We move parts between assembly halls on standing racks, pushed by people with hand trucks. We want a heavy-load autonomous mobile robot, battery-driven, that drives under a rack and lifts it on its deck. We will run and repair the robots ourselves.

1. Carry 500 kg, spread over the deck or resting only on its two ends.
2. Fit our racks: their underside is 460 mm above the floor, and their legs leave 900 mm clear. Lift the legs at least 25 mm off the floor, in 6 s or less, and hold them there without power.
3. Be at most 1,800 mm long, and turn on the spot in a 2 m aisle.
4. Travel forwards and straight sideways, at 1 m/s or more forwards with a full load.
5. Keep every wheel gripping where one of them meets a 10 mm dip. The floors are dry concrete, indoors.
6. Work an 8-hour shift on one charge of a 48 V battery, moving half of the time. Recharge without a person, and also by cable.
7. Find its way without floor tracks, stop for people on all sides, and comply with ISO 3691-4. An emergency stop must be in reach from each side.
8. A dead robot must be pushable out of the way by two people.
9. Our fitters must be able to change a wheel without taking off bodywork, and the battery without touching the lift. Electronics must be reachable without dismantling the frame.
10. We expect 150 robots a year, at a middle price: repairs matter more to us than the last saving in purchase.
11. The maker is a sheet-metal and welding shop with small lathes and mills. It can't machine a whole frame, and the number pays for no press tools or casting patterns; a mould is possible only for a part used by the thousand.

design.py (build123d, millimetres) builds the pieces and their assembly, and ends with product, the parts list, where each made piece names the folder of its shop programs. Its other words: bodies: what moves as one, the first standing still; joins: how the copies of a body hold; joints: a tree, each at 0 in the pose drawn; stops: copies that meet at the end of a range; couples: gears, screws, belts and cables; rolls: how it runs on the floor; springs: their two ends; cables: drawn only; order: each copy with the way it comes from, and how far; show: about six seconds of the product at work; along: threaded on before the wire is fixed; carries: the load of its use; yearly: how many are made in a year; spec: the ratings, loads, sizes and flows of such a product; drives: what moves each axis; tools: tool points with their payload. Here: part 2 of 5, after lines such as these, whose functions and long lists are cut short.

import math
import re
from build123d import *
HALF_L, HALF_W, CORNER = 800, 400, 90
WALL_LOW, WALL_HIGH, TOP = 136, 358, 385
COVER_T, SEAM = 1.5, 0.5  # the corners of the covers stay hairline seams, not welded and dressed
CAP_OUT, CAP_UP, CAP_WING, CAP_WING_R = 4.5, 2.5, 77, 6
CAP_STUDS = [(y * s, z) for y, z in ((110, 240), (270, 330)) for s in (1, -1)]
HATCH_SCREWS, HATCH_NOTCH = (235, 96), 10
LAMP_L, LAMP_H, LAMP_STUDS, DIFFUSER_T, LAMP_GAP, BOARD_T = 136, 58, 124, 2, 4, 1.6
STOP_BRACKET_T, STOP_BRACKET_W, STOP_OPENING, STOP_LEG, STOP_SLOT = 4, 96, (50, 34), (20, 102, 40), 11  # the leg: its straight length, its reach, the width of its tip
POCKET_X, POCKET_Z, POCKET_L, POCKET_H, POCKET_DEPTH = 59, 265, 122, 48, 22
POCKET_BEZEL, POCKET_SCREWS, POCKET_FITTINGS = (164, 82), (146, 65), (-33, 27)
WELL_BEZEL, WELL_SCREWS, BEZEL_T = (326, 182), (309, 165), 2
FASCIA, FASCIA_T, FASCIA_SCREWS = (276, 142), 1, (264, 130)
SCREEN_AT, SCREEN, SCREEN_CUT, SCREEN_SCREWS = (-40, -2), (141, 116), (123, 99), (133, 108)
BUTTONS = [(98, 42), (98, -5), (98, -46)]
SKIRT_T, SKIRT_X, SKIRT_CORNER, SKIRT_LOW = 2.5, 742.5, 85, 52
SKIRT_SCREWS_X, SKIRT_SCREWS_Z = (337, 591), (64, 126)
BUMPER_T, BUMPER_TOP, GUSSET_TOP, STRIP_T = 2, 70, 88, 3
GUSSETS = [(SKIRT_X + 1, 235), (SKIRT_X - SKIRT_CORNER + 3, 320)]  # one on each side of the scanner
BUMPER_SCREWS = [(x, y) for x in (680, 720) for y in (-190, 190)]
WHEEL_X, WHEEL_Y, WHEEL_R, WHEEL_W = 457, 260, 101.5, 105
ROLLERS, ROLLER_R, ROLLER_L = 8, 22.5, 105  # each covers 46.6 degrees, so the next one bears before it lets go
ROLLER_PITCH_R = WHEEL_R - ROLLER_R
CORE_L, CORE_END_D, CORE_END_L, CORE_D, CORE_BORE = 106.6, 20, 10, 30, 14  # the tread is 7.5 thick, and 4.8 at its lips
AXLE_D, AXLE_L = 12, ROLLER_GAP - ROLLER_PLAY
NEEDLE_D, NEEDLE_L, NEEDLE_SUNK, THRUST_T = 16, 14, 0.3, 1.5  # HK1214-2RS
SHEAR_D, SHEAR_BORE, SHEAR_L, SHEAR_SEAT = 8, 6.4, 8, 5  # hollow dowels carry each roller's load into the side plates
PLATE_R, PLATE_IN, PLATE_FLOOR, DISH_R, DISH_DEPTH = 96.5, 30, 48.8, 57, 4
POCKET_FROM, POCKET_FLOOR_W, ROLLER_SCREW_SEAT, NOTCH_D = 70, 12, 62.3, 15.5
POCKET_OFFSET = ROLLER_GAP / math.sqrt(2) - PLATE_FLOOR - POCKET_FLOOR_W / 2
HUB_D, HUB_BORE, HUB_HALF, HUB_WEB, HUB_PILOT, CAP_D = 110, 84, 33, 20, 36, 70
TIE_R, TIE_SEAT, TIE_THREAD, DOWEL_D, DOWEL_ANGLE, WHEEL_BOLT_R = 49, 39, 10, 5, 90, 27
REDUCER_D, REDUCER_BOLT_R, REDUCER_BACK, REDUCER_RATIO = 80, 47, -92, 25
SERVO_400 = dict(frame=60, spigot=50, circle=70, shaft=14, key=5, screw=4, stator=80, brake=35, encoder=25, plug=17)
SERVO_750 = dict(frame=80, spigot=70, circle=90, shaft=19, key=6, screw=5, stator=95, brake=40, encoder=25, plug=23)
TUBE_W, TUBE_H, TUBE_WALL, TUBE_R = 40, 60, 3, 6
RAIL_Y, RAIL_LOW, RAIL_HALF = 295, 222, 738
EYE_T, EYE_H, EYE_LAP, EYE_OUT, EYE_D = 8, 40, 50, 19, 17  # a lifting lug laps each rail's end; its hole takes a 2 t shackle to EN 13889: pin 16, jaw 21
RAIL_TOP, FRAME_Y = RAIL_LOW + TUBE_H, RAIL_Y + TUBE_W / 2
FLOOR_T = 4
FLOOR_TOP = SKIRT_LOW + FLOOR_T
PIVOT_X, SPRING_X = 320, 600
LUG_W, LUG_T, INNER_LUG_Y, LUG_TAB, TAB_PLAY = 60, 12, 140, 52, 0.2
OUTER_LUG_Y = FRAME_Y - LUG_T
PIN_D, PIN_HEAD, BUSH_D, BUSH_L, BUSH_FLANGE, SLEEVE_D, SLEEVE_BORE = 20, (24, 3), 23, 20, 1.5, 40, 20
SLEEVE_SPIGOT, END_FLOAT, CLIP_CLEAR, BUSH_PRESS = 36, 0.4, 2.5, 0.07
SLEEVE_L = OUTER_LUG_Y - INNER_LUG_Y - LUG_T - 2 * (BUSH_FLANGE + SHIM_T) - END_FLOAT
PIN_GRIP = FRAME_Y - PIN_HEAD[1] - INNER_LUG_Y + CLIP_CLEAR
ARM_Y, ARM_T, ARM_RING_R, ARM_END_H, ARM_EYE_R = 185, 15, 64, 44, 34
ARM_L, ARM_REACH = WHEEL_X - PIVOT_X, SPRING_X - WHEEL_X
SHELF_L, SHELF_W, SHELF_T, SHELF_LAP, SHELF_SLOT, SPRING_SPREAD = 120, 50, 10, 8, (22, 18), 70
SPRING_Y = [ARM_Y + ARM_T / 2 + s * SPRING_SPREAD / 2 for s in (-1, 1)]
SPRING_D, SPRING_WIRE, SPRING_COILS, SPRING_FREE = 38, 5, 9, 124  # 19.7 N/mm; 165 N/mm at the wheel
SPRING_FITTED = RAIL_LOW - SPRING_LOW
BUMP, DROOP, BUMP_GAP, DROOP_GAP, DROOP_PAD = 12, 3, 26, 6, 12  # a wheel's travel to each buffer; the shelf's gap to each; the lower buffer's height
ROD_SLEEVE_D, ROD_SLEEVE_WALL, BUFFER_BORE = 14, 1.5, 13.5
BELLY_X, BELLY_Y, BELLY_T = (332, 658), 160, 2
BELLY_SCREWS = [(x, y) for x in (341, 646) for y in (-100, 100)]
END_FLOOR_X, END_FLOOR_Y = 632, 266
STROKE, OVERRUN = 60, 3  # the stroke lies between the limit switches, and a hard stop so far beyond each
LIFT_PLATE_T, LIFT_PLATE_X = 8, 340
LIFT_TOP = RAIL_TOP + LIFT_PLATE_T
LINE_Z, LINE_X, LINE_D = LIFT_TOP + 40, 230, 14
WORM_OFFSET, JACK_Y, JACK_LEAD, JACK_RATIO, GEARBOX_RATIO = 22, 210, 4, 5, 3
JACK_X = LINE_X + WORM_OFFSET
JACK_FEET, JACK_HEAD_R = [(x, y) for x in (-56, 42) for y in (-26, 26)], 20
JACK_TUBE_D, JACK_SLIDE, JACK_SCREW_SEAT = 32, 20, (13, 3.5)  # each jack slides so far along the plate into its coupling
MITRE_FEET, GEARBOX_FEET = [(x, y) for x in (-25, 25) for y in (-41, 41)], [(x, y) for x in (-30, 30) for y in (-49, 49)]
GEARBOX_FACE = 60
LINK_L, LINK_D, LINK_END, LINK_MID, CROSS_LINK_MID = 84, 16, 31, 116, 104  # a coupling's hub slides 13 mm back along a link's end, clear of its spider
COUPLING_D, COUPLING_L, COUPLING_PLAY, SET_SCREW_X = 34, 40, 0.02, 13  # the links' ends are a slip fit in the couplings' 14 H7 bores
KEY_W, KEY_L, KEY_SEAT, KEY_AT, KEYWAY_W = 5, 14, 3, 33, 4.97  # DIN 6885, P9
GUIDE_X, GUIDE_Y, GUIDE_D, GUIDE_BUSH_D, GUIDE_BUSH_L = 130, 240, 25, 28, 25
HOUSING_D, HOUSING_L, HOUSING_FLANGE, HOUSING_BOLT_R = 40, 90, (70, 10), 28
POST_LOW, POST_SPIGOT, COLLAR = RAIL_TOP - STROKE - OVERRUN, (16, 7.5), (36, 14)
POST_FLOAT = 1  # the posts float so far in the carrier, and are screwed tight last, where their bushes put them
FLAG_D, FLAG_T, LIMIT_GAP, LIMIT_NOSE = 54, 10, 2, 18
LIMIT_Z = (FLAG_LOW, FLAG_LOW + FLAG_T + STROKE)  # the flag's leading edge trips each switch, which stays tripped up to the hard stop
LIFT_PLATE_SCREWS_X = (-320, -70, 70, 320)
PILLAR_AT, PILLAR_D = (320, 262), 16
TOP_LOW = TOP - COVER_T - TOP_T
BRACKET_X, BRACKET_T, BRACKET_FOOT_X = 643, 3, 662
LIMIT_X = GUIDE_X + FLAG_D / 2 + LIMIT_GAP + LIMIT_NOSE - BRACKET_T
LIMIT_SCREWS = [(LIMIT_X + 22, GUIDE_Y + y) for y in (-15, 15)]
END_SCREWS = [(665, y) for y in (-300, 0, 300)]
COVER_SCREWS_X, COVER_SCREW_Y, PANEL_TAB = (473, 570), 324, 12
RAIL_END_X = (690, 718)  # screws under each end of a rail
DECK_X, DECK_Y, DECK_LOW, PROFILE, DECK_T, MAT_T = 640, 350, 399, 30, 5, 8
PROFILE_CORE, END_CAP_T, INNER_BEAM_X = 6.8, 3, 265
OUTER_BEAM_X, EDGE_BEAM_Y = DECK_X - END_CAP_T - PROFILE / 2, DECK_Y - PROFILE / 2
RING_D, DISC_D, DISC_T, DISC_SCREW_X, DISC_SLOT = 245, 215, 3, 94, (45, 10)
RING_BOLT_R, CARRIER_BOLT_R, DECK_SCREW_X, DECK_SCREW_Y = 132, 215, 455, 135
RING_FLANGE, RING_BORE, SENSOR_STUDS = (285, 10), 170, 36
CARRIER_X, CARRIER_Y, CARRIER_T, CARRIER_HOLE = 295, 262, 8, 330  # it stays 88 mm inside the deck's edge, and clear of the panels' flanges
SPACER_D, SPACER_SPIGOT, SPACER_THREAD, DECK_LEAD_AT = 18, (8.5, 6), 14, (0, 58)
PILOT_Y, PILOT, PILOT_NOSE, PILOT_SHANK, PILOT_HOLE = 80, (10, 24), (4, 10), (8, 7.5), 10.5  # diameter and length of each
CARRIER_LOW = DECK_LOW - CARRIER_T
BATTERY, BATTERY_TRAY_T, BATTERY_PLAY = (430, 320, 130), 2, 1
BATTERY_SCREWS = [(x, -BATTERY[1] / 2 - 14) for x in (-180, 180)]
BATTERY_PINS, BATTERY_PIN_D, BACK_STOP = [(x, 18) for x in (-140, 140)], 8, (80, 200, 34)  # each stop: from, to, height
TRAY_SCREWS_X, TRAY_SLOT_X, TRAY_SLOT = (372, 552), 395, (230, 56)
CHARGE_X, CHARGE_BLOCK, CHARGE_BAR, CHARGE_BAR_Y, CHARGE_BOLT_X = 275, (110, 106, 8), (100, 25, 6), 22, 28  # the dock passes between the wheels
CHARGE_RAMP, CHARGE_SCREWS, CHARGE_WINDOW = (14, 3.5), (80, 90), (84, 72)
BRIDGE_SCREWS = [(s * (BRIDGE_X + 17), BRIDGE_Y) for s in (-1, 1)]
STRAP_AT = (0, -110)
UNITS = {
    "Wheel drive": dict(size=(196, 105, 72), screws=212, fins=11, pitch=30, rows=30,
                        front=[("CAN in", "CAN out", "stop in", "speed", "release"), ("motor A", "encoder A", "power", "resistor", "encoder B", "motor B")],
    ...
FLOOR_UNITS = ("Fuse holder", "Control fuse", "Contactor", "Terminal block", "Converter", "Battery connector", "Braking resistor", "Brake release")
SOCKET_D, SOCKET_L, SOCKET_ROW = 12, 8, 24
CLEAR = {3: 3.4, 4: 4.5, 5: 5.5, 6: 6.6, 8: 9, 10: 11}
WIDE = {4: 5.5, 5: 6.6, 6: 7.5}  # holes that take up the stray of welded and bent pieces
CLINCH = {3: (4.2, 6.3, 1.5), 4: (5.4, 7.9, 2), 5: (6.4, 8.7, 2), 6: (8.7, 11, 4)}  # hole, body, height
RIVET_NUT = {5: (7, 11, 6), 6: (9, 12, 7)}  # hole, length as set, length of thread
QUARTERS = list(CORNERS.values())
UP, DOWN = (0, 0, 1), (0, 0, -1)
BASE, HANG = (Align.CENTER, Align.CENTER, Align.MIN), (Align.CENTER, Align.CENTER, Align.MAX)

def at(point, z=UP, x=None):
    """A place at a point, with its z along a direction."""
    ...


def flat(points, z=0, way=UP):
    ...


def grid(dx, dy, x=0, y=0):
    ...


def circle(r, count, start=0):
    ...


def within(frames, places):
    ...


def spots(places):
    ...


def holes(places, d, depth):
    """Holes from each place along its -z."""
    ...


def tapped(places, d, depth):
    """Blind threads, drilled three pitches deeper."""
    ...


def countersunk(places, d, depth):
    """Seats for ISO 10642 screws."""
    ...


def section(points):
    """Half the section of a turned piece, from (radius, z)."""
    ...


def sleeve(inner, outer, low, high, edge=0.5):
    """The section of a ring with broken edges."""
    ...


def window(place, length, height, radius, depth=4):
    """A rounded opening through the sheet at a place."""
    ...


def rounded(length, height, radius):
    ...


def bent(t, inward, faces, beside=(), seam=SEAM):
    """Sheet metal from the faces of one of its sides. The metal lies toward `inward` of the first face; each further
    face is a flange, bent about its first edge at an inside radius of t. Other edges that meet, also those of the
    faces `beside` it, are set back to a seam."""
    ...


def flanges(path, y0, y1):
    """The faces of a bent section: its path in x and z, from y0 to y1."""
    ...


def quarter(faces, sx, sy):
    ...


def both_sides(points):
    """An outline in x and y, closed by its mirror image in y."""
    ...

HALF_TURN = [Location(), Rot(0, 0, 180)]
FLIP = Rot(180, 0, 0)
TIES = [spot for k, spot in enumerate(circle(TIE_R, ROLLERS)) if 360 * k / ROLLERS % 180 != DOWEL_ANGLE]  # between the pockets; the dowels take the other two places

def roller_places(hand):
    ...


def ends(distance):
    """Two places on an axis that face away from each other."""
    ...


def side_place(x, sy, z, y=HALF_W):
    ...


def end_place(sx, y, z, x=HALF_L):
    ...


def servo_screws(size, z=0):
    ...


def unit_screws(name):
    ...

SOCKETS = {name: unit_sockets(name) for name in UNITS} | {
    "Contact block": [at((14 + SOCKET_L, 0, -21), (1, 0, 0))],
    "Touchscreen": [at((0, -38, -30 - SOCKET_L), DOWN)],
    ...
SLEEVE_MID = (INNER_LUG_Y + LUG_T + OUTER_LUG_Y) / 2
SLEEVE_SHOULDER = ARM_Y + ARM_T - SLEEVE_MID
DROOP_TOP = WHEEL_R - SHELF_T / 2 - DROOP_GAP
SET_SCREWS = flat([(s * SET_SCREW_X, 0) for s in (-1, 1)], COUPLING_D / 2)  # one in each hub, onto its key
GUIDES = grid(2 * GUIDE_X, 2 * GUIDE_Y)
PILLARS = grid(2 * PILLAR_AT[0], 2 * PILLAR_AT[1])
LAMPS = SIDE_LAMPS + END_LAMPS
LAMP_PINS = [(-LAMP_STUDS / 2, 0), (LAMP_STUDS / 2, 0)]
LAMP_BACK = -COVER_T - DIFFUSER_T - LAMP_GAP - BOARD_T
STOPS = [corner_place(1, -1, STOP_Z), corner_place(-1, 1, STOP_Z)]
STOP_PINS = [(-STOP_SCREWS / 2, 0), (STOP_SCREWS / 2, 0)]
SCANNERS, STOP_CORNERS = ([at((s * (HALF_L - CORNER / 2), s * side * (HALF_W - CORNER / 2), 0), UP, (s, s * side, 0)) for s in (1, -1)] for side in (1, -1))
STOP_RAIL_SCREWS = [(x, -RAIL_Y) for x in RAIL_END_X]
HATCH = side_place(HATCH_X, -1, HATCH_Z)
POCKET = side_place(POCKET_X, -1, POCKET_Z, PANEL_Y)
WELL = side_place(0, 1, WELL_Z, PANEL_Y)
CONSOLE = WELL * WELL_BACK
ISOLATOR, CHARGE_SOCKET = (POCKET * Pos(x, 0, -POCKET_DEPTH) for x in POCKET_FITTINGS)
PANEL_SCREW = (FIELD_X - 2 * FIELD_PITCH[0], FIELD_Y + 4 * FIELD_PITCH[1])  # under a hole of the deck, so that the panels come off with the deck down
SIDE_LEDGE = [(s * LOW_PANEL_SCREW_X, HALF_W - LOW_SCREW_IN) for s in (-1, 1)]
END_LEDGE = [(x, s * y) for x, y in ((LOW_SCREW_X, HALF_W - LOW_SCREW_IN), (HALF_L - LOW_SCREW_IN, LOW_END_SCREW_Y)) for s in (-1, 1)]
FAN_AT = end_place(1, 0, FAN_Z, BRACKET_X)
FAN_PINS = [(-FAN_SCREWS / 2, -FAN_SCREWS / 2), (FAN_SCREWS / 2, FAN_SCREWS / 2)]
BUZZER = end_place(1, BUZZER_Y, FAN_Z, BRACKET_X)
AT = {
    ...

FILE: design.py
    "Scanner cover": HALF_TURN,
    "End cover": HALF_TURN,
    "Front cap": [Location()],
    "Rear cap": HALF_TURN[1:],
    "Cap stud": within(HALF_TURN, [end_place(1, y, z, HALF_L + CAP_OUT) * FLIP for y, z in CAP_STUDS]),
    "Cap spacer": within(HALF_TURN, [end_place(1, y, z) for y, z in CAP_STUDS]),
    "Cap nut": within(HALF_TURN, [end_place(1, y, z, HALF_L - COVER_T) * FLIP for y, z in CAP_STUDS]),
    "Socket panel": HALF_TURN[1:],
    "Control panel": [Location()],
    "Upper cover screw": flat([(sx * x, sy * COVER_SCREW_Y) for sx, sy in QUARTERS for x in COVER_SCREWS_X], TOP) + within(HALF_TURN, flat(END_SCREWS, TOP)) + flat(grid(2 * PANEL_SCREW[0], 2 * PANEL_SCREW[1]), TOP + COVER_T),
    "Lower cover screw": within(HALF_TURN, flat(SIDE_LEDGE, WALL_LOW - COVER_T, DOWN) + flat(END_LEDGE, WALL_LOW, DOWN)),
    "Hatch": [HATCH * Pos(0, 0, -COVER_T)],
    "Hatch frame": [HATCH * Pos(0, 0, -COVER_T - SKIRT_T)],
    "Hatch screw": within([HATCH], flat(grid(*HATCH_SCREWS))),
    "Hatch nut": within([HATCH], flat(grid(*HATCH_SCREWS), -COVER_T - SKIRT_T, DOWN)),
    "Diffuser": within(LAMPS, [Pos(0, 0, -COVER_T - DIFFUSER_T)]),
    "Lamp frame": within(LAMPS, [Pos(0, 0, LAMP_BACK + BOARD_T)]),
    "Lamp board": within(LAMPS, [Pos(0, 0, LAMP_BACK)]),
    "Lamp stud": within(LAMPS, flat(LAMP_PINS, 0, DOWN)),
    "Lamp nut": within(LAMPS, flat(LAMP_PINS, LAMP_BACK, DOWN)),
    "Stop bracket": STOP_CORNERS,
    "Stop bracket screw": within(HALF_TURN, flat(STOP_RAIL_SCREWS, RAIL_LOW - STOP_BRACKET_T, DOWN)),
    "Stop plate": STOPS,
    "Stop screw": within(STOPS, flat(STOP_PINS, COVER_T)),
    "Stop legend": within(STOPS, [Pos(0, 0, COVER_T)]),
    "Stop button": within(STOPS, [Pos(0, 0, COVER_T + 0.5)]) + [CONSOLE * Pos(*BUTTONS[0], FASCIA_T)],
    "Start button": [CONSOLE * Pos(*BUTTONS[1], FASCIA_T)],
    "Key switch": [CONSOLE * Pos(*BUTTONS[2], FASCIA_T)],
    "Contact block": STOPS + [CONSOLE * Pos(x, y, -COVER_T) for x, y in BUTTONS],
    "Pocket bezel": [POCKET],
    "Pocket well": [POCKET],
    "Isolator handle": [ISOLATOR],
    "Charging socket": [CHARGE_SOCKET],
    "Socket nut": within([CHARGE_SOCKET, ISOLATOR], [Pos(0, 0, -COVER_T)]),
    "Control bezel": [WELL],
    "Control well": [WELL],
    "Fascia": [CONSOLE],
    "Fascia screw": within([CONSOLE], flat(grid(*FASCIA_SCREWS), FASCIA_T)),
    "Fascia nut": within([CONSOLE], flat(grid(*FASCIA_SCREWS), -COVER_T, DOWN)),
    "Touchscreen": [CONSOLE * Pos(*SCREEN_AT, FASCIA_T)],
    "Screen glass": [CONSOLE * Pos(*SCREEN_AT, FASCIA_T)],
    "Screen screw": within([CONSOLE], flat(grid(*SCREEN_SCREWS, *SCREEN_AT), -COVER_T, DOWN)),
    "Bezel screw": within([POCKET], flat(grid(*POCKET_SCREWS), BEZEL_T)) + within([WELL], flat(grid(*WELL_SCREWS), BEZEL_T)),
    "Bezel nut": within([POCKET], flat(grid(*POCKET_SCREWS), -COVER_T, DOWN)) + within([WELL], flat(grid(*WELL_SCREWS), -COVER_T, DOWN)),
    "Bumper tray": HALF_TURN,
    "Bumper gusset": within(HALF_TURN, [at((x, y, SKIRT_LOW), (4, -3, 0), (3, 4, 0)) for x, y in GUSSETS]),
    "Safety edge": HALF_TURN,
    "Bumper screw": within(HALF_TURN, flat(BUMPER_SCREWS, SKIRT_LOW - BUMPER_T, DOWN)),
}
AT["Cover nut"] = flat(spots(AT["Upper cover screw"] + AT["Lid screw"]), TOP_LOW, DOWN)
AT["Rail nut"] = flat(spots(AT["Lift plate screw"] + AT["Tray screw"] + AT["Top bracket screw"]), RAIL_TOP) + flat(spots(AT["Stop bracket screw"]), RAIL_LOW, DOWN)
AT["Bumper nut"] = flat(spots(AT["Bumper screw"]), SKIRT_LOW, DOWN)
UNIT_COPIES = [(name, k) for name in UNITS for k in range(len(AT[name]))]
AT["Unit screw"] = [AT[name][k] * screw for name, k in UNIT_COPIES for screw in unit_screws(name)]


def unit_holes(*units):
    return [spot for name in units for spot in spots(within(AT[name], unit_screws(name)))]


TRAY_NUTS = unit_holes("Wheel drive")[:2] + unit_holes("Computer", "Router")
WEB_NUTS = within([FAN_AT], flat(FAN_PINS, -BRACKET_T, DOWN)) + within([BUZZER], flat(spots(unit_screws("Buzzer")), -BRACKET_T, DOWN))
AT["Tray nut"] = within(HALF_TURN, flat(TRAY_NUTS, RAIL_TOP, DOWN))
AT["Web nut"] = within(HALF_TURN, WEB_NUTS)


# ================================================================ frame
def frame_tube(length, height=TUBE_H, width=TUBE_W):
    """Hollow section to EN 10219, along x."""
    with BuildPart() as p:
        with BuildSketch(Plane.YZ):
            RectangleRounded(width, height, TUBE_R)
            RectangleRounded(width - 2 * TUBE_WALL, height - 2 * TUBE_WALL, TUBE_R - TUBE_WALL, mode=Mode.SUBTRACT)
        extrude(amount=length / 2, both=True)
    return p.part


def make_rail():
    with BuildPart() as p:
        add(frame_tube(2 * RAIL_HALF))
        top = [*LIFT_PLATE_SCREWS_X, *(s * x for x in (*TRAY_SCREWS_X, BRACKET_FOOT_X) for s in (-1, 1))]
        holes(flat([(x, 0) for x in top], TUBE_H / 2), RIVET_NUT[6][0], TUBE_WALL)
        holes(flat([(s * x, 0) for x in RAIL_END_X for s in (-1, 1)], -TUBE_H / 2, DOWN), RIVET_NUT[6][0], TUBE_WALL)  # the stop bracket's nuts; at the other end, room for screw tips
        holes([side_place(-x, 1, POCKET_Z - RAIL_LOW - TUBE_H / 2, TUBE_W / 2) for x, _ in unit_holes("Isolator")], 4, TUBE_WALL)
    return p.part


def make_lifting_lug():
    """With the end covers off, it takes a shackle for towing, or for lifting from a spreader beam."""
    with BuildPart() as p:
        with BuildSketch():
            Circle(EYE_H / 2)
            Rectangle(EYE_LAP + EYE_OUT, EYE_H, align=(Align.MAX, Align.CENTER))
            Circle(EYE_D / 2, mode=Mode.SUBTRACT)
        extrude(amount=EYE_T)
    return p.part


def make_cross_tube():
    with BuildPart() as p:
        add(frame_tube(2 * RAIL_Y - TUBE_W))
        holes(flat([(0, 0)], -TUBE_H / 2, DOWN), 7, TUBE_WALL)  # vent
    return p.part


def make_spring_tube():
    with BuildPart() as p:
        add(frame_tube(2 * RAIL_Y - TUBE_W))
        rods = [(s * y, 0) for y in SPRING_Y for s in (-1, 1)]
        holes(flat(rods, TUBE_H / 2), 10.5, TUBE_WALL)
        holes(flat(rods, -TUBE_H / 2, DOWN), ROD_SLEEVE_D + 0.5, TUBE_WALL)
    return p.part


def make_post():
    height = RAIL_LOW - FLOOR_TOP
    with BuildPart() as p:
        add(frame_tube(height, TUBE_W).moved(Pos(0, 0, height / 2) * Rot(0, 90, 0)))
        holes([side_place(s * (SPRING_X - SKIRT_SCREWS_X[1]), 1, z - FLOOR_TOP, TUBE_W / 2) for s in (-1, 1) for z in SKIRT_SCREWS_Z], RIVET_NUT[5][0], TUBE_WALL)
    return p.part


def make_inner_lug():
    """The tab at its foot stands in the floor, whose cut edges set the width of the fork."""
    with BuildPart() as p:
        with BuildSketch():
            with Locations((0, (FLOOR_TOP + RAIL_LOW) / 2 - WHEEL_R)):
                Rectangle(LUG_W, RAIL_LOW - FLOOR_TOP)
            with Locations((0, FLOOR_TOP - WHEEL_R)):
                Rectangle(LUG_TAB, 2 * FLOOR_T)
            Circle(PIN_D / 2, mode=Mode.SUBTRACT)
        extrude(amount=LUG_T)
    return p.part


def make_outer_lug():
    with BuildPart() as p:
        add(make_inner_lug())
        holes(flat([(0, 0)], LUG_T), PIN_HEAD[0] + 1, PIN_HEAD[1])
        holes(flat([(s * (SKIRT_SCREWS_X[0] - PIVOT_X), z - WHEEL_R) for s in (-1, 1) for z in SKIRT_SCREWS_Z], LUG_T), 5, LUG_T)
    return p.part


def make_centre_floor():
    half = PIVOT_X + LUG_W / 2
    with BuildPart() as p:
        with BuildSketch():
            Rectangle(2 * half, 2 * FRAME_Y)
            with Locations(*grid(2 * half, 2 * SLEEVE_MID)):  # the swing arms come up through these, with their sleeves
                Rectangle(LUG_W + SLEEVE_D + 3, OUTER_LUG_Y - INNER_LUG_Y - LUG_T, mode=Mode.SUBTRACT)
            with Locations(*grid(2 * half, 2 * ARM_Y + ARM_T)):
                RectangleRounded(LUG_W + 2 * ARM_EYE_R + 7, ARM_T + 8, 4, mode=Mode.SUBTRACT)
            with Locations(*(spot for y in (INNER_LUG_Y, OUTER_LUG_Y) for spot in grid(2 * half, 2 * y + LUG_T))):  # for the lugs' tabs
                Rectangle(LUG_W + LUG_TAB + TAB_PLAY, LUG_T + TAB_PLAY, mode=Mode.SUBTRACT)
            with Locations((CHARGE_X, 0)):
                RectangleRounded(*CHARGE_WINDOW, 8, mode=Mode.SUBTRACT)
        extrude(amount=FLOOR_T)
        holes(flat(BATTERY_SCREWS, FLOOR_T), CLINCH[6][0], FLOOR_T)
        holes(flat([(s * x, y) for x, y in BELLY_SCREWS[:2] for s in (-1, 1)] + spots(AT["Charge block screw"]) + [STRAP_AT], FLOOR_T), 4, FLOOR_T)
        holes(flat(unit_holes(*FLOOR_UNITS), FLOOR_T), 4, FLOOR_T)
    return p.part


def make_end_floor():
    nose, back = SKIRT_X - SKIRT_T - 1, SPRING_X - TUBE_W / 2 - 6
    with BuildPart() as p:
        with BuildSketch():
            Polygon(*both_sides([(nose, FRAME_Y - SKIRT_CORNER), (nose - SKIRT_CORNER, FRAME_Y), (back, FRAME_Y), (back, END_FLOOR_Y), (END_FLOOR_X, END_FLOOR_Y)]), align=None)
        extrude(amount=FLOOR_T)
        holes(flat(BELLY_SCREWS[2:], FLOOR_T), 4, FLOOR_T)
        holes(flat(BUMPER_SCREWS, FLOOR_T), RIVET_NUT[6][0], FLOOR_T)
    return p.part


def make_battery_tray():
    """With the socket panel and the skirt under it off, the battery slides along it, between the quarter covers, up to the two stops at its back."""
    x, y0, y1, lip = BATTERY[0] / 2 + BATTERY_PLAY + BATTERY_TRAY_T, -FRAME_Y + 20, BATTERY[1] / 2 + BATTERY_TRAY_T, 22
    near, far, high = BACK_STOP
    floor, *_ = flanges([(-x, 0), (x, 0)], y0, y1)
    right = [*flanges([(x, 0), (x, lip)], y0, y1 - 6), [(near, y1, 0), (far, y1, 0), (far, y1, high), (near, y1, high)]]
    with BuildPart() as p:
        add(bent(BATTERY_TRAY_T, UP, [floor, *right, *quarter(right, -1, 1)]))
        holes(flat(BATTERY_SCREWS, BATTERY_TRAY_T), CLEAR[6] + 1, BATTERY_TRAY_T)
        holes([side_place(u, 1, BATTERY_TRAY_T + z, y1) for u, z in BATTERY_PINS], BATTERY_PIN_D + 1, BATTERY_TRAY_T)
        window(Pos(0, 0, 0), 300, 260, 20)
    return p.part


def make_belly_plate():
    with BuildPart() as p:
        with BuildSketch():
            with Locations((sum(BELLY_X) / 2, 0)):
                RectangleRounded(BELLY_X[1] - BELLY_X[0], 2 * BELLY_Y, 10)
                with GridLocations(40, 0, 5, 1):  # air inlet
                    SlotOverall(160, 8, rotation=90, mode=Mode.SUBTRACT)
        extrude(amount=BELLY_T)
        holes(flat(BELLY_SCREWS, BELLY_T), WIDE[4], BELLY_T)
    return p.part


# ================================================================ suspension
def make_swing_arm():
    """Symmetric about its centre line, so that it serves all four corners."""
    tip = ARM_REACH + SHELF_W / 2
    with BuildPart() as p:
        with BuildSketch():
            Circle(ARM_RING_R)
            with Locations((-ARM_L, 0)):
                Circle(ARM_EYE_R)
            Polygon(*both_sides([(tip, ARM_END_H / 2), (ARM_REACH - SHELF_W, ARM_END_H / 2 + 6), (20, ARM_RING_R - 8), (-20, ARM_RING_R - 8), (-ARM_L, ARM_EYE_R - 2)]), align=None)
            with Locations((tip, 0)):
                Rectangle(2 * (SHELF_W - SHELF_LAP), SHELF_T + TAB_PLAY, mode=Mode.SUBTRACT)
            with Locations((-ARM_L, 0)):
                Circle((SLEEVE_SPIGOT + TAB_PLAY) / 2, mode=Mode.SUBTRACT)
            Circle(REDUCER_D / 2, mode=Mode.SUBTRACT)  # H7 for the reducer's spigot
        extrude(amount=ARM_T)
        holes(flat(circle(REDUCER_BOLT_R, 6), ARM_T), CLEAR[6], ARM_T)
    return p.part


SLEEVE_OUTSIDE = [(SLEEVE_SPIGOT / 2 - 0.5, -SLEEVE_L / 2), (SLEEVE_SPIGOT / 2, 0.5 - SLEEVE_L / 2), (SLEEVE_SPIGOT / 2, SLEEVE_SHOULDER), (SLEEVE_D / 2, SLEEVE_SHOULDER),
                  (SLEEVE_D / 2, SLEEVE_L / 2 - 0.5), (SLEEVE_D / 2 - 0.5, SLEEVE_L / 2)]
SLEEVE_SECTION = SLEEVE_OUTSIDE + sleeve(BUSH_D, SLEEVE_D, -SLEEVE_L / 2, SLEEVE_L / 2)[4:]
PIN_SECTION = [(0, -PIN_GRIP - 6), (7, -PIN_GRIP - 6), (8, -PIN_GRIP - 5), (8, -PIN_GRIP), (PIN_D / 2 - 1, -PIN_GRIP), (PIN_D / 2 - 0.015, 1 - PIN_GRIP), (PIN_D / 2 - 0.015, 0), (PIN_HEAD[0] / 2, 0),
               (PIN_HEAD[0] / 2, PIN_HEAD[1] - 0.7), (PIN_HEAD[0] / 2 - 0.5, PIN_HEAD[1] - 0.2), (0, PIN_HEAD[1] - 0.2)]
PIN_GROOVE = (12, -PIN_GRIP - 1.35, -PIN_GRIP)  # DIN 6799


def make_pivot_sleeve():
    """Its shoulder stands on the arm, with a 5 mm fillet weld all round on both faces. It is reamed after welding, in a jig that holds the arm by the reducer's seat and the shelf's slots."""
    with BuildPart() as p:
        revolve(section(SLEEVE_SECTION), Axis.Z)
    return p.part


def make_spring_shelf():
    """Half-lapped with the arm; its slots leave 2 mm on each side of the rod sleeves."""
    with BuildPart() as p:
        with BuildSketch():
            RectangleRounded(SHELF_W, SHELF_L, 6)
            with GridLocations(0, SPRING_SPREAD, 1, 2):
                SlotOverall(*SHELF_SLOT, mode=Mode.SUBTRACT)
            with Locations((-SHELF_W / 2, 0)):
                Rectangle(2 * SHELF_LAP, ARM_T + TAB_PLAY, mode=Mode.SUBTRACT)
        extrude(amount=SHELF_T)
    return p.part


def make_pivot_pin():
    d, low, high = PIN_GROOVE
    with BuildPart() as p:
        revolve(section(PIN_SECTION), Axis.Z)
        revolve(section([(d / 2, low), (PIN_D, low), (PIN_D, high), (d / 2, high)]), Axis.Z, mode=Mode.SUBTRACT)
    return p.part


def ring(inner, outer, height):
    with BuildPart() as p:
        Cylinder(outer / 2, height, align=BASE)
        Cylinder(inner / 2, height, align=BASE, mode=Mode.SUBTRACT)
    return p.part


ROD_SLEEVE_L = RAIL_TOP - TUBE_WALL - DROOP_TOP + DROOP_PAD


def make_rod_sleeve():
    """The guide rod, at 15 N m, clamps it between the top wall of the spring tube and the rebound washer."""
    return ring(ROD_SLEEVE_D - 2 * ROD_SLEEVE_WALL, ROD_SLEEVE_D, ROD_SLEEVE_L)


def make_pivot_bush():
    """ISO 3547, as sold: its bore closes to size when it is pressed in."""
    bore, seat = (PIN_D + BUSH_PRESS) / 2, (BUSH_D + BUSH_PRESS) / 2
    with BuildPart() as p:
        revolve(section([(bore, -BUSH_L), (seat, -BUSH_L), (seat, 0), (15, 0), (15, BUSH_FLANGE), (bore, BUSH_FLANGE)]), Axis.Z)
    return p.part


def make_circlip():
    with BuildPart() as p:
        with BuildSketch():
            Circle(11.5)
            Circle(PIN_GROOVE[0] / 2, mode=Mode.SUBTRACT)
            with Locations((8, 0)):
                Rectangle(16, 10.2, mode=Mode.SUBTRACT)
        extrude(amount=1.3)
    return p.part


def make_suspension_spring():
    return ring(SPRING_D - 2 * SPRING_WIRE, SPRING_D, SPRING_FITTED)


# ================================================================ mecanum wheel
def side_plate_section(bore):
    out, dish = WHEEL_W / 2, WHEEL_W / 2 - DISH_DEPTH
    return [(PLATE_R - 0.5, PLATE_IN), (PLATE_R, PLATE_IN + 0.5), (PLATE_R, out - 0.5), (PLATE_R - 0.5, out), (DISH_R, out), (DISH_R - 3, dish),
            (bore / 2 + 0.5, dish), (bore / 2, dish - 0.5), (bore / 2, HUB_HALF), (HUB_D / 2, HUB_HALF), (HUB_D / 2, PLATE_IN + 0.5), (HUB_D / 2 + 0.5, PLATE_IN)]


def side_plate(hand, bore):
    """A dished disc with a 45 degree pocket for each roller's end; the sunk seats of the roller screws notch its rim."""
    depth, reach = PLATE_FLOOR - PLATE_IN, 2 * PLATE_R
    with BuildPart() as pocket:
        for z, width in ((PLATE_FLOOR, POCKET_FLOOR_W), (PLATE_IN - 1, POCKET_FLOOR_W + 2 * depth + 2)):
            with BuildSketch(Plane.XY.offset(z)):
                with Locations((POCKET_FROM, hand * POCKET_OFFSET)):
                    Circle(width / 2)
        loft(ruled=True)
        with BuildSketch(Plane.YZ.offset(POCKET_FROM)):
            Polygon(*[(hand * POCKET_OFFSET + s * (POCKET_FLOOR_W / 2 + rise), PLATE_FLOOR - rise) for s, rise in ((1, 0), (-1, 0), (-1, depth + 1), (1, depth + 1))], align=None)
        extrude(amount=reach - 2 * POCKET_FROM, dir=(1, 0, 0))
    with BuildPart() as seat:
        revolve(section([(0, 25), (NOTCH_D / 2, 25), (NOTCH_D / 2, 0.6), (NOTCH_D / 2 - 1, 0), (SHEAR_D / 2, SHEAR_D / 2 + 1 - NOTCH_D / 2), (SHEAR_D / 2, -9), (0, -9)]), Axis.Z)
    with BuildPart() as p:
        revolve(section(side_plate_section(bore)), Axis.Z)
        with PolarLocations(0, ROLLERS):
            add(pocket.part, mode=Mode.SUBTRACT)
        with Locations(*within(roller_places(hand), [Pos(0, 0, ROLLER_SCREW_SEAT)])):
            add(seat.part, mode=Mode.SUBTRACT)
        holes(flat(circle(TIE_R, 1, DOWEL_ANGLE), HUB_HALF, DOWN), DOWEL_D, 8)
    return p.part


def outer_plate(hand):
    with BuildPart() as p:
        add(side_plate(hand, CAP_D))
        tapped(flat(TIES, HUB_HALF, DOWN), 6, TIE_THREAD)
    return p.part


def inner_plate(hand):
    with BuildPart() as p:
        add(side_plate(hand, HUB_BORE))
        face = flat(TIES, WHEEL_W / 2)
        holes(face, CLEAR[6], WHEEL_W / 2 - HUB_HALF)
        holes(face, 10.5, WHEEL_W / 2 - TIE_SEAT)
    return p.part


def make_left_outer_plate():
    return outer_plate(1)


def make_right_outer_plate():
    return outer_plate(-1)


def make_left_inner_plate():
    return inner_plate(1)


def make_right_inner_plate():
    return inner_plate(-1)

HUB_SECTION = [(HUB_D / 2 - 0.5, -HUB_HALF), (HUB_D / 2 - 0.02, -HUB_HALF + 0.5), (HUB_D / 2 - 0.02, HUB_HALF - 0.5), (HUB_D / 2 - 0.5, HUB_HALF), (HUB_PILOT / 2, HUB_HALF),
               (HUB_PILOT / 2, HUB_WEB + 0.5), (HUB_PILOT / 2 + 0.5, HUB_WEB), (HUB_BORE / 2, HUB_WEB), (HUB_BORE / 2, -HUB_HALF + 0.5), (HUB_BORE / 2 + 0.5, -HUB_HALF)]
NEEDLE_SEAT = CORE_L / 2 - NEEDLE_SUNK - NEEDLE_L
CORE_OUTSIDE = [(CORE_D / 2, 20), (CORE_END_D / 2, CORE_L / 2 - CORE_END_L)]
CORE_HALF_SECTION = [*CORE_OUTSIDE, (CORE_END_D / 2, CORE_L / 2), (NEEDLE_D / 2 + 0.3, CORE_L / 2), (NEEDLE_D / 2, CORE_L / 2 - 0.3), (NEEDLE_D / 2, NEEDLE_SEAT), (CORE_BORE / 2, NEEDLE_SEAT)]
CORE_SECTION = CORE_HALF_SECTION + [(r, -z) for r, z in reversed(CORE_HALF_SECTION)]
AXLE_SECTION, AXLE_THREAD = sleeve(0, AXLE_D, -AXLE_L / 2, AXLE_L / 2), 15


def make_hub():
    with BuildPart() as p:
        revolve(section(HUB_SECTION), Axis.Z)
        holes(flat(TIES, HUB_HALF), CLEAR[6], 2 * HUB_HALF)
        holes(flat(circle(WHEEL_BOLT_R, 6), HUB_HALF), CLEAR[8], HUB_HALF - HUB_WEB)
        holes(within([Location(), FLIP], flat(circle(TIE_R, 1, DOWEL_ANGLE), HUB_HALF)), DOWEL_D, 7)
    return p.part


def make_roller_core():
    with BuildPart() as p:
        revolve(section(CORE_SECTION), Axis.Z)
    return p.part


def tread_radius(z):
    """The barrel that keeps the wheel round: the envelope of spheres on the roller's axis that touch the wheel's cylinder."""
    s = z
    for _ in range(12):
        reach = math.hypot(ROLLER_PITCH_R, s / math.sqrt(2))
        ball, slope = WHEEL_R - reach, s / 2 / reach
        s = z - ball * slope
    return ball * math.sqrt(1 - slope**2)


def make_roller_tread():
    """Bonded to the core, which is phosphated and primed for it."""
    half, end = ROLLER_L / 2, tread_radius(ROLLER_L / 2)
    with BuildPart() as p:
        with BuildSketch(Plane.XZ):
            with BuildLine():
                ThreePointArc((end, -half), (ROLLER_R, 0), (end, half))
                Polyline((end, half), (CORE_END_D / 2, half), *reversed(CORE_OUTSIDE), *[(r, -z) for r, z in CORE_OUTSIDE], (CORE_END_D / 2, -half), (end, -half))
            make_face()
        revolve(axis=Axis.Z)
    return p.part


def make_roller_axle():
    """One screw draws it against the outer plate; its inner end floats."""
    with BuildPart() as p:
        revolve(section(AXLE_SECTION), Axis.Z)
        holes(ends(AXLE_L / 2), SHEAR_D, SHEAR_SEAT)
        tapped(ends(AXLE_L / 2), 6, AXLE_THREAD)
    return p.part


def make_hub_cap():
    with BuildPart() as p:
        Cylinder(CAP_D / 2 + 0.5, 6, align=HANG)
        holes(flat([(0, 0)], -2), CAP_D - 4, 4)
    return p.part


# ================================================================ bought drive units
def make_wheel_reducer():
    seat = ARM_Y + ARM_T - WHEEL_Y
    with BuildPart() as p:
        r = REDUCER_D / 2 - 0.01
        revolve(section([(25, REDUCER_BACK), (r - 1, REDUCER_BACK), (r, REDUCER_BACK + 1), (r, seat), (53, seat), (53, seat + 10), (r, seat + 10), (r, 5.5), (36, 5.5), (36, -4), (33, -4), (33, -23),
                         (36, -23), (36, -32), (33, -32), (33, -48), (15, -48), (15, REDUCER_BACK + 4), (25, REDUCER_BACK + 4)]), Axis.Z)
        holes(flat(circle(REDUCER_BOLT_R, 6), seat + 10), 6, 10)
        holes(servo_screws(SERVO_400, REDUCER_BACK), 4, 12)
    return p.part


def make_reducer_carrier():
    with BuildPart() as p:
        r = 27.48
        revolve(section([(0, -35), (8, -35), (8, -47), (32, -47), (32, -32.05), (r, -32.05), (r, 6), (36, 6), (36, HUB_WEB), (HUB_PILOT / 2 - 0.01, HUB_WEB),
                         (HUB_PILOT / 2 - 0.01, HUB_WEB + 3.5), (HUB_PILOT / 2 - 0.5, HUB_WEB + 4), (0, HUB_WEB + 4)]), Axis.Z)
        holes(flat(circle(WHEEL_BOLT_R, 6), HUB_WEB), 8, 13.5)
    return p.part


def make_reducer_sun_shaft():
    with BuildPart() as p:
        revolve(section([(7, -86), (14.97, -86), (14.97, -48), (7.5, -48), (7.5, -35.1), (0, -35.1), (0, -62), (7, -62)]), Axis.Z)
        with Locations((7, 0, -74)):  # keyway
            Box(4.6, SERVO_400["key"], 24, mode=Mode.SUBTRACT)
    return p.part


def servo_body(size, top, length):
    """A length of a servo's square case, with its corners relieved for the flange screws."""
    with BuildPart() as p:
        with BuildSketch(Plane.XY.offset(top)):
            Rectangle(size["frame"], size["frame"])
            with Locations(*circle(size["circle"] / 2 + 10, 4, 45)):
                RectangleRounded(26, 26, 5, mode=Mode.SUBTRACT)
        extrude(amount=-length)
    return p.part


def servo_sockets(size):
    """Power with brake (M17 or M23), and encoder (M12)."""
    y = size["frame"] / 2 + SOCKET_L
    return [at((0, y, -size["stator"] + 14), (0, 1, 0)), at((0, y, -size["stator"] - size["brake"] - size["encoder"] / 2), (0, 1, 0))]


SOCKETS.update({f"{name} {part}": [place] for name, size in (("Wheel", SERVO_400), ("Lift", SERVO_750)) for part, place in zip(("motor", "encoder"), servo_sockets(size))})


def plugs(places, d=SOCKET_D):
    with Locations(*places):
        Cylinder(d / 2, SOCKET_L, align=HANG)


def servo_stator(size):
    with BuildPart() as p:
        with BuildSketch():
            RectangleRounded(size["frame"], size["frame"], 5)
        extrude(amount=-8)
        add(servo_body(size, -8, size["stator"] - 8))
        Cylinder(size["spigot"] / 2 - 0.01, 3, align=BASE)
        plugs(servo_sockets(size)[:1], size["plug"])
        holes(servo_screws(size, -8), CLEAR[size["screw"]], 8)
        holes(flat([(0, 0)], 3), size["shaft"] + 0.04, size["stator"] + 3)
        holes(flat([(0, 0)], -12), 0.6 * size["frame"] + 1, size["stator"] - 24)
    return p.part


def servo_rotor(size):
    r, core, back = size["shaft"] / 2, 0.3 * size["frame"], -size["stator"]
    tail = back - size["brake"] - 12
    with BuildPart() as p:
        revolve(section([(0, 30), (r - 0.5, 30), (r, 29.5), (r, -12.1), (core, -12.1), (core, back + 12.1), (r, back + 12.1), (r, back + 1), (5, back + 1), (5, tail), (0, tail)]), Axis.Z)
        with Locations((r, 0, 18)):  # key
            Box(4, size["key"], 18)
    return p.part


def servo_brake(size):
    with BuildPart() as p:
        add(servo_body(size, -size["stator"], size["brake"]))
        holes(flat([(0, 0)], -size["stator"]), 10.2, size["brake"])
        with Locations((0, 0, -size["stator"] - 1.5)):  # the joint between motor and brake
            Box(size["frame"], size["frame"], 1, mode=Mode.SUBTRACT)
            Cylinder(size["frame"] / 2 - 2, 1)
        holes(flat([(0, 0)], -size["stator"]), 10.2, 3)
    return p.part


def servo_encoder(size):
    top = -size["stator"] - size["brake"]
    with BuildPart() as p:
        add(servo_body(size, top, size["encoder"]))
        plugs(servo_sockets(size)[1:])
        holes(flat([(0, 0)], top), 10.2, 14)
    return p.part


def keyed_shaft(half, x=0):
    """A 14 mm through shaft along y, with a key at each end."""
    with Locations((x, 0, 0)):
        Cylinder(LINE_D / 2, 2 * half, rotation=(90, 0, 0))
    with Locations(*[(x, s * (half - 9), LINE_D / 2) for s in (-1, 1)]):
        Box(KEY_W, KEY_L, 2 * (KEY_W - KEY_SEAT))


def foot(feet):
    """A gearbox's foot, 40 below its shafts."""
    xs, ys = zip(*feet)
    extrude(rounded(max(xs) - min(xs) + 16, max(ys) - min(ys) + 16, 5).moved(Pos((max(xs) + min(xs)) / 2, 0, LIFT_TOP - LINE_Z)), 10)
    holes(flat(feet, -30), CLEAR[6], 10)


JACK_HEAD = CARRIER_LOW - LINE_Z - 10
SHAFT_ENDS = dict(jack=JACK_Y - CROSS_LINK_MID - LINK_L / 2 - 4, mitre=CROSS_LINK_MID - LINK_L / 2 - 4, input=LINE_X - LINK_MID - LINK_L / 2 - 4, gearbox=LINK_MID - LINK_L / 2 - 4)


def make_screw_jack():
    with BuildPart() as p:
        foot(JACK_FEET)
        with Locations((0, 0, -30)):
            Cylinder(34, 60, align=BASE)
        with Locations((-WORM_OFFSET, 0, 0)):
            Cylinder(22, 72, rotation=(90, 0, 0))
        Cylinder(24, JACK_HEAD - OVERRUN, align=BASE)
        Cylinder(JACK_TUBE_D / 2, 105, align=HANG)  # protecting tube
        holes(flat([(0, 0)], JACK_HEAD), 20.1, JACK_HEAD + 102)
        with Locations((-WORM_OFFSET, 0, 0)):
            Cylinder(LINE_D / 2 + 0.02, 72, rotation=(90, 0, 0), mode=Mode.SUBTRACT)
            Cylinder(11, 40.2, rotation=(90, 0, 0), mode=Mode.SUBTRACT)
    return p.part


def make_jack_worm():
    with BuildPart() as p:
        keyed_shaft(SHAFT_ENDS["jack"], -WORM_OFFSET)
        with Locations((-WORM_OFFSET, 0, 0)):
            Cylinder(10.5, 40, rotation=(90, 0, 0))
    return p.part


def make_jack_spindle():
    """Tr20 x 4, with its head flange."""
    with BuildPart() as p:
        revolve(section([(0, -95), (10, -95), (10, JACK_HEAD), (28, JACK_HEAD), (28, JACK_HEAD + 10), (0, JACK_HEAD + 10)]), Axis.Z)
        holes(flat(circle(JACK_HEAD_R, 4, 45), JACK_HEAD + 10), 6, 10)
    return p.part


def shoulder(way, distance, d, mode=Mode.ADD):
    with Locations(at(Vector(way) * distance, way)):
        Cylinder(d / 2, 4 if mode == Mode.ADD else 4.1, mode=mode)


def bevel_case(feet, size, neck, bore):
    with BuildPart() as p:
        foot(feet)
        extrude(rounded(size, size, 6).moved(Pos(0, 0, -30)), 30 + size / 2)
        with Locations(at((0, 0, 0), (1, 0, 0))):
            Cylinder(20, neck, align=BASE)
            Cylinder(bore / 2 + 0.02, neck, align=BASE, mode=Mode.SUBTRACT)
        Cylinder(LINE_D / 2 + 0.02, size, rotation=(90, 0, 0), mode=Mode.SUBTRACT)
        Box(size - 19.9, size - 19.9, size - 19.9, mode=Mode.SUBTRACT)
        shoulder((1, 0, 0), 34, bore + 5, Mode.SUBTRACT)
    return p.part


def bevel_wheel(way, near, far, small, large):
    with Locations(at(Vector(way) * near, way)):
        Cone(small, large, far - near, align=BASE)


def make_mitre_gearbox():
    return bevel_case(MITRE_FEET, 64, 44, LINE_D)


def mitre_output(side):
    with BuildPart() as p:
        keyed_shaft(SHAFT_ENDS["mitre"])
        bevel_wheel((0, side, 0), 13, 22, 12.5, 21.5)
        shoulder((0, -side, 0), 20, 20)
    return p.part


def make_mitre_output():
    return mitre_output(1)


def make_reverse_mitre_output():
    """The rear box is bought with its wheel on the other side, so that all four jacks rise together."""
    return mitre_output(-1)


def make_mitre_input():
    with BuildPart() as p:
        with Locations(at((13, 0, 0), (1, 0, 0))):
            Cylinder(LINE_D / 2, SHAFT_ENDS["input"] - 13, align=BASE)
        with Locations((SHAFT_ENDS["input"] - 9, 0, LINE_D / 2)):
            Box(KEY_L, KEY_W, 2 * (KEY_W - KEY_SEAT))
        bevel_wheel((1, 0, 0), 13, 22, 12.5, 21.5)
        shoulder((1, 0, 0), 34, 18)
    return p.part


GEARBOX_FLANGE = at((GEARBOX_FACE, 0, 0), (1, 0, 0), (0, 1, 0))


def make_lift_gearbox():
    face = GEARBOX_FLANGE
    with BuildPart() as p:
        add(bevel_case(GEARBOX_FEET, 80, GEARBOX_FACE - 14, 30))
        extrude(rounded(80, 79, 5).moved(face), -14)
        holes([face], 30.04, 14)
        holes([face], SERVO_750["spigot"], 4)
        holes(within([face], flat(circle(SERVO_750["circle"] / 2, 4, 45))), 5, 14)
    return p.part


def make_gearbox_output():
    with BuildPart() as p:
        keyed_shaft(SHAFT_ENDS["gearbox"])
        bevel_wheel((0, 1, 0), 6, 9, 17, 26)
        for side in (-1, 1):
            shoulder((0, side, 0), 28, 20)
    return p.part


def make_gearbox_input():
    with BuildPart() as p:
        bevel_wheel((1, 0, 0), 18, 27, 5.7, 8.7)
        with Locations(at((27, 0, 0), (1, 0, 0))):
            Cylinder(15, GEARBOX_FACE - 33, align=BASE)
        shoulder((1, 0, 0), 34, 34)
        holes([at((GEARBOX_FACE - 6, 0, 0), (1, 0, 0))], SERVO_750["shaft"], 24)
        with Locations((GEARBOX_FACE - 18, 0, -SERVO_750["shaft"] / 2)):  # keyway
            Box(24, SERVO_750["key"], 4.6, mode=Mode.SUBTRACT)
    return p.part


def make_coupling():
    with BuildPart() as p:
        Cylinder(COUPLING_D / 2, COUPLING_L, rotation=(0, 90, 0))
        with Locations((-6, 0, 0), (6, 0, 0)):  # the spider shows between the hubs
            Cylinder(COUPLING_D / 2, 1, rotation=(0, 90, 0), mode=Mode.SUBTRACT)
            Cylinder(15, 1, rotation=(0, 90, 0))
        Cylinder(LINE_D / 2, COUPLING_L, rotation=(0, 90, 0), mode=Mode.SUBTRACT)
        Box(COUPLING_L, KEY_W, 9.3, align=BASE, mode=Mode.SUBTRACT)
        Cylinder(15, 3.9, rotation=(0, 90, 0))  # the spider's web lies between the shaft ends
        holes(SET_SCREWS, 4, 8)
    return p.part


def make_key():
    with BuildPart() as p:
        with BuildSketch():
            SlotOverall(KEY_L, KEY_W)
        extrude(amount=KEY_W)
    return p.part


# ================================================================ lift
LINK_END_R = (LINE_D - COUPLING_PLAY) / 2
LINK_HALF = [(LINK_D / 2, LINK_L / 2 - LINK_END), (LINK_END_R, LINK_L / 2 - LINK_END), (LINK_END_R, LINK_L / 2 - 0.5), (LINE_D / 2 - 0.5, LINK_L / 2), (0, LINK_L / 2)]
LINK_SECTION = [(r, -z) for r, z in reversed(LINK_HALF)] + LINK_HALF
FLANGE_TOP = LIFT_PLATE_T + HOUSING_FLANGE[1]
HOUSING_SECTION = [(HOUSING_D / 2 - 0.5, 0), (HOUSING_D / 2, 0.5), (HOUSING_D / 2, LIFT_PLATE_T), (HOUSING_FLANGE[0] / 2, LIFT_PLATE_T), (HOUSING_FLANGE[0] / 2, FLANGE_TOP), (HOUSING_D / 2, FLANGE_TOP),
                   (HOUSING_D / 2, HOUSING_L - 0.5), (HOUSING_D / 2 - 0.5, HOUSING_L), *sleeve(GUIDE_BUSH_D, HOUSING_D, 0, HOUSING_L)[4:]]
POST_L = CARRIER_LOW - POST_LOW
POST_SECTION = [(0, 0), (GUIDE_D / 2 - 0.5, 0), (GUIDE_D / 2, 0.5), (GUIDE_D / 2, POST_L - 0.5), (GUIDE_D / 2 - 0.5, POST_L), (POST_SPIGOT[0] / 2 - 0.02, POST_L),
                (POST_SPIGOT[0] / 2 - 0.02, POST_L + POST_SPIGOT[1] - 0.5), (POST_SPIGOT[0] / 2 - 0.5, POST_L + POST_SPIGOT[1]), (0, POST_L + POST_SPIGOT[1])]
COLLAR_SECTION = sleeve(CLEAR[10], COLLAR[0], 0, COLLAR[1])
PILLAR_SECTION = sleeve(0, PILLAR_D, 0, TOP_LOW - LIFT_TOP)
SPACER_SECTION = [(0, -SPACER_SPIGOT[1]), (SPACER_SPIGOT[0] / 2 - 0.6, -SPACER_SPIGOT[1]), ((SPACER_SPIGOT[0] - TAB_PLAY) / 2, 0.5 - SPACER_SPIGOT[1]), ((SPACER_SPIGOT[0] - TAB_PLAY) / 2, 0),
                  (SPACER_D / 2, 0), (SPACER_D / 2, PROFILE - 0.5), (SPACER_D / 2 - 0.5, PROFILE), (0, PROFILE)]
POST_THREAD, PILLAR_THREAD = 24, 12


def make_lift_plate():
    with BuildPart() as p:
        with BuildSketch():
            RectangleRounded(2 * LIFT_PLATE_X, 2 * FRAME_Y - 4, 10)
            with Locations(*grid(266, 220)):
                RectangleRounded(114, 150, 16, mode=Mode.SUBTRACT)
            with Locations((0, -150)):  # under the motor
                RectangleRounded(90, 200, 10, mode=Mode.SUBTRACT)
            with Locations(*grid(2 * JACK_X, 2 * JACK_Y + JACK_SLIDE)):
                SlotCenterToCenter(JACK_SLIDE, JACK_TUBE_D + 2, rotation=90, mode=Mode.SUBTRACT)
        extrude(amount=LIFT_PLATE_T)
        top = lambda points: flat(points, LIFT_PLATE_T)
        holes(top(GUIDES), HOUSING_D + 0.5, LIFT_PLATE_T)
        holes(top(spots(AT["Lift plate screw"])), WIDE[6], LIFT_PLATE_T)
        holes(top(spots(AT["Foot screw"] + AT["Housing screw"])), 6, LIFT_PLATE_T)
        holes(top(LIMIT_SCREWS + BRIDGE_SCREWS), 5, LIFT_PLATE_T)
        holes(top(unit_holes("Inertial sensor")), 4, LIFT_PLATE_T)
        holes(top(spots(AT["Board pillar"])), 3, LIFT_PLATE_T)
        countersunk(flat(PILLARS, 0, DOWN), 5, LIFT_PLATE_T)
    return p.part


def make_link_shaft():
    with BuildPart() as p:
        revolve(section(LINK_SECTION).rotate(Axis.Y, 90), Axis.X)
        with BuildSketch(Plane.XY.offset(LINE_D / 2 - KEY_SEAT)):
            with GridLocations(2 * KEY_AT, 0, 2, 1):
                SlotOverall(KEY_L, KEYWAY_W)
        extrude(amount=KEY_W, mode=Mode.SUBTRACT)
    return p.part


def make_guide_housing():
    with BuildPart() as p:
        revolve(section(HOUSING_SECTION), Axis.Z)
        holes(flat(circle(HOUSING_BOLT_R, 4, 45), FLANGE_TOP), CLEAR[6], HOUSING_FLANGE[1])
    return p.part


def make_guide_post():
    with BuildPart() as p:
        revolve(section(POST_SECTION), Axis.Z)
        tapped([FLIP, Pos(0, 0, POST_L + POST_SPIGOT[1])], 10, POST_THREAD)
    return p.part


def make_stop_collar():
    with BuildPart() as p:
        revolve(section(COLLAR_SECTION), Axis.Z)
    return p.part


def make_limit_flag():
    """It stands out under one collar, so that the switches see nothing else."""
    return ring(CLEAR[10], FLAG_D, FLAG_T)


def make_limit_bracket():
    with BuildPart() as p:
        add(bent(BRACKET_T, (1, 0, 0), flanges([(0, LIMIT_Z[0] - RAIL_TOP - 14), (0, 0), (34, 0)], -26, 26)))
        holes([at((BRACKET_T, 0, z - RAIL_TOP), (1, 0, 0)) for z in LIMIT_Z], 12, BRACKET_T)  # M12 x 1
        holes(flat([(x - LIMIT_X, y - GUIDE_Y) for x, y in LIMIT_SCREWS]), CLEAR[5], BRACKET_T)
    return p.part


def make_limit_switch():
    with BuildPart() as p:
        with Locations((0, 0, -LIMIT_NOSE)):
            Cylinder(6, 46, align=BASE)
        with BuildSketch():
            RegularPolygon(8.5, 6, major_radius=False)
        extrude(amount=4)
    return p.part


def make_carrier():
    with BuildPart() as p:
        with BuildSketch():
            RectangleRounded(2 * CARRIER_X, 2 * CARRIER_Y, 20)
            Circle(CARRIER_HOLE / 2, mode=Mode.SUBTRACT)
        extrude(amount=CARRIER_T)
        holes(flat(GUIDES, CARRIER_T), POST_SPIGOT[0] + 2 * POST_FLOAT, CARRIER_T)
        holes(flat(circle(CARRIER_BOLT_R, 8), CARRIER_T), SPACER_SPIGOT[0], CARRIER_T)
        holes(flat(spots(AT["Deck pilot"]), CARRIER_T), PILOT_SHANK[0], CARRIER_T)
        heads = flat(spots(AT["Jack head screw"]), CARRIER_T)  # wide, so that no spindle is drawn aside
        holes(heads, WIDE[6], CARRIER_T)
        holes(heads, *JACK_SCREW_SEAT)
    return p.part


def make_deck_spacer():
    """Welded to the carrier, and then tapped in a jig that stands on the holes for the pilots."""
    with BuildPart() as p:
        revolve(section(SPACER_SECTION), Axis.Z)
        tapped([Pos(0, 0, PROFILE)], 6, SPACER_THREAD)
    return p.part


def make_deck_pilot():
    """The two of them lead the deck onto its eight threads. The deck plate is screwed to its frame while that stands on them."""
    (d, length), (tip, nose), (shank_d, shank_l) = PILOT, PILOT_NOSE, PILOT_SHANK
    tight = (shank_d + 0.03) / 2
    with BuildPart() as p:
        revolve(section([(0, -shank_l), (tight - 0.5, -shank_l), (tight, 0.5 - shank_l), (tight, 0), (d / 2, 0), (d / 2, length - nose), (tip / 2, length), (0, length)]), Axis.Z)
    return p.part


# ================================================================ deck
SLOT_OUTLINE = [(4.1, 15), (4.1, 12.8), (8.2, 12.8), (8.2, 10), (4.2, 6)]  # half of a slot 8
PROFILE_OUTLINE = [(round(x * math.cos(a) - y * math.sin(a), 2), round(x * math.sin(a) + y * math.cos(a), 2)) for a in (k * math.pi / 2 for k in range(4))
                   for x, y in [(14, 15), *SLOT_OUTLINE, *[(-u, v) for u, v in reversed(SLOT_OUTLINE)], (-14, 15)]]
EDGE_BEAM_L, CROSS_BEAM_L, CENTRE_BEAM_L = 2 * (DECK_X - END_CAP_T), 2 * (DECK_Y - PROFILE), OUTER_BEAM_X - INNER_BEAM_X - PROFILE
INNER_BEAM_L, STIFFENER_L = CROSS_BEAM_L - 2 * PROFILE, 2 * OUTER_BEAM_X - PROFILE - 1
BEAM_THREAD, BEAM_HOLE, BEAM_COUNTERBORE = 20, 8.2, 14.5
RING_SECTION = [(RING_BORE / 2, -DECK_T - RING_FLANGE[1]), (RING_FLANGE[0] / 2, -DECK_T - RING_FLANGE[1]), (RING_FLANGE[0] / 2, -DECK_T), (RING_D / 2 - 0.2, -DECK_T), (RING_D / 2 - 0.2, -0.5),
                (RING_D / 2 - 0.7, 0), (DISC_D / 2 + 0.8, 0), (DISC_D / 2 + 0.3, -0.5), (DISC_D / 2 + 0.3, -DISC_T), (RING_BORE / 2, -DISC_T)]
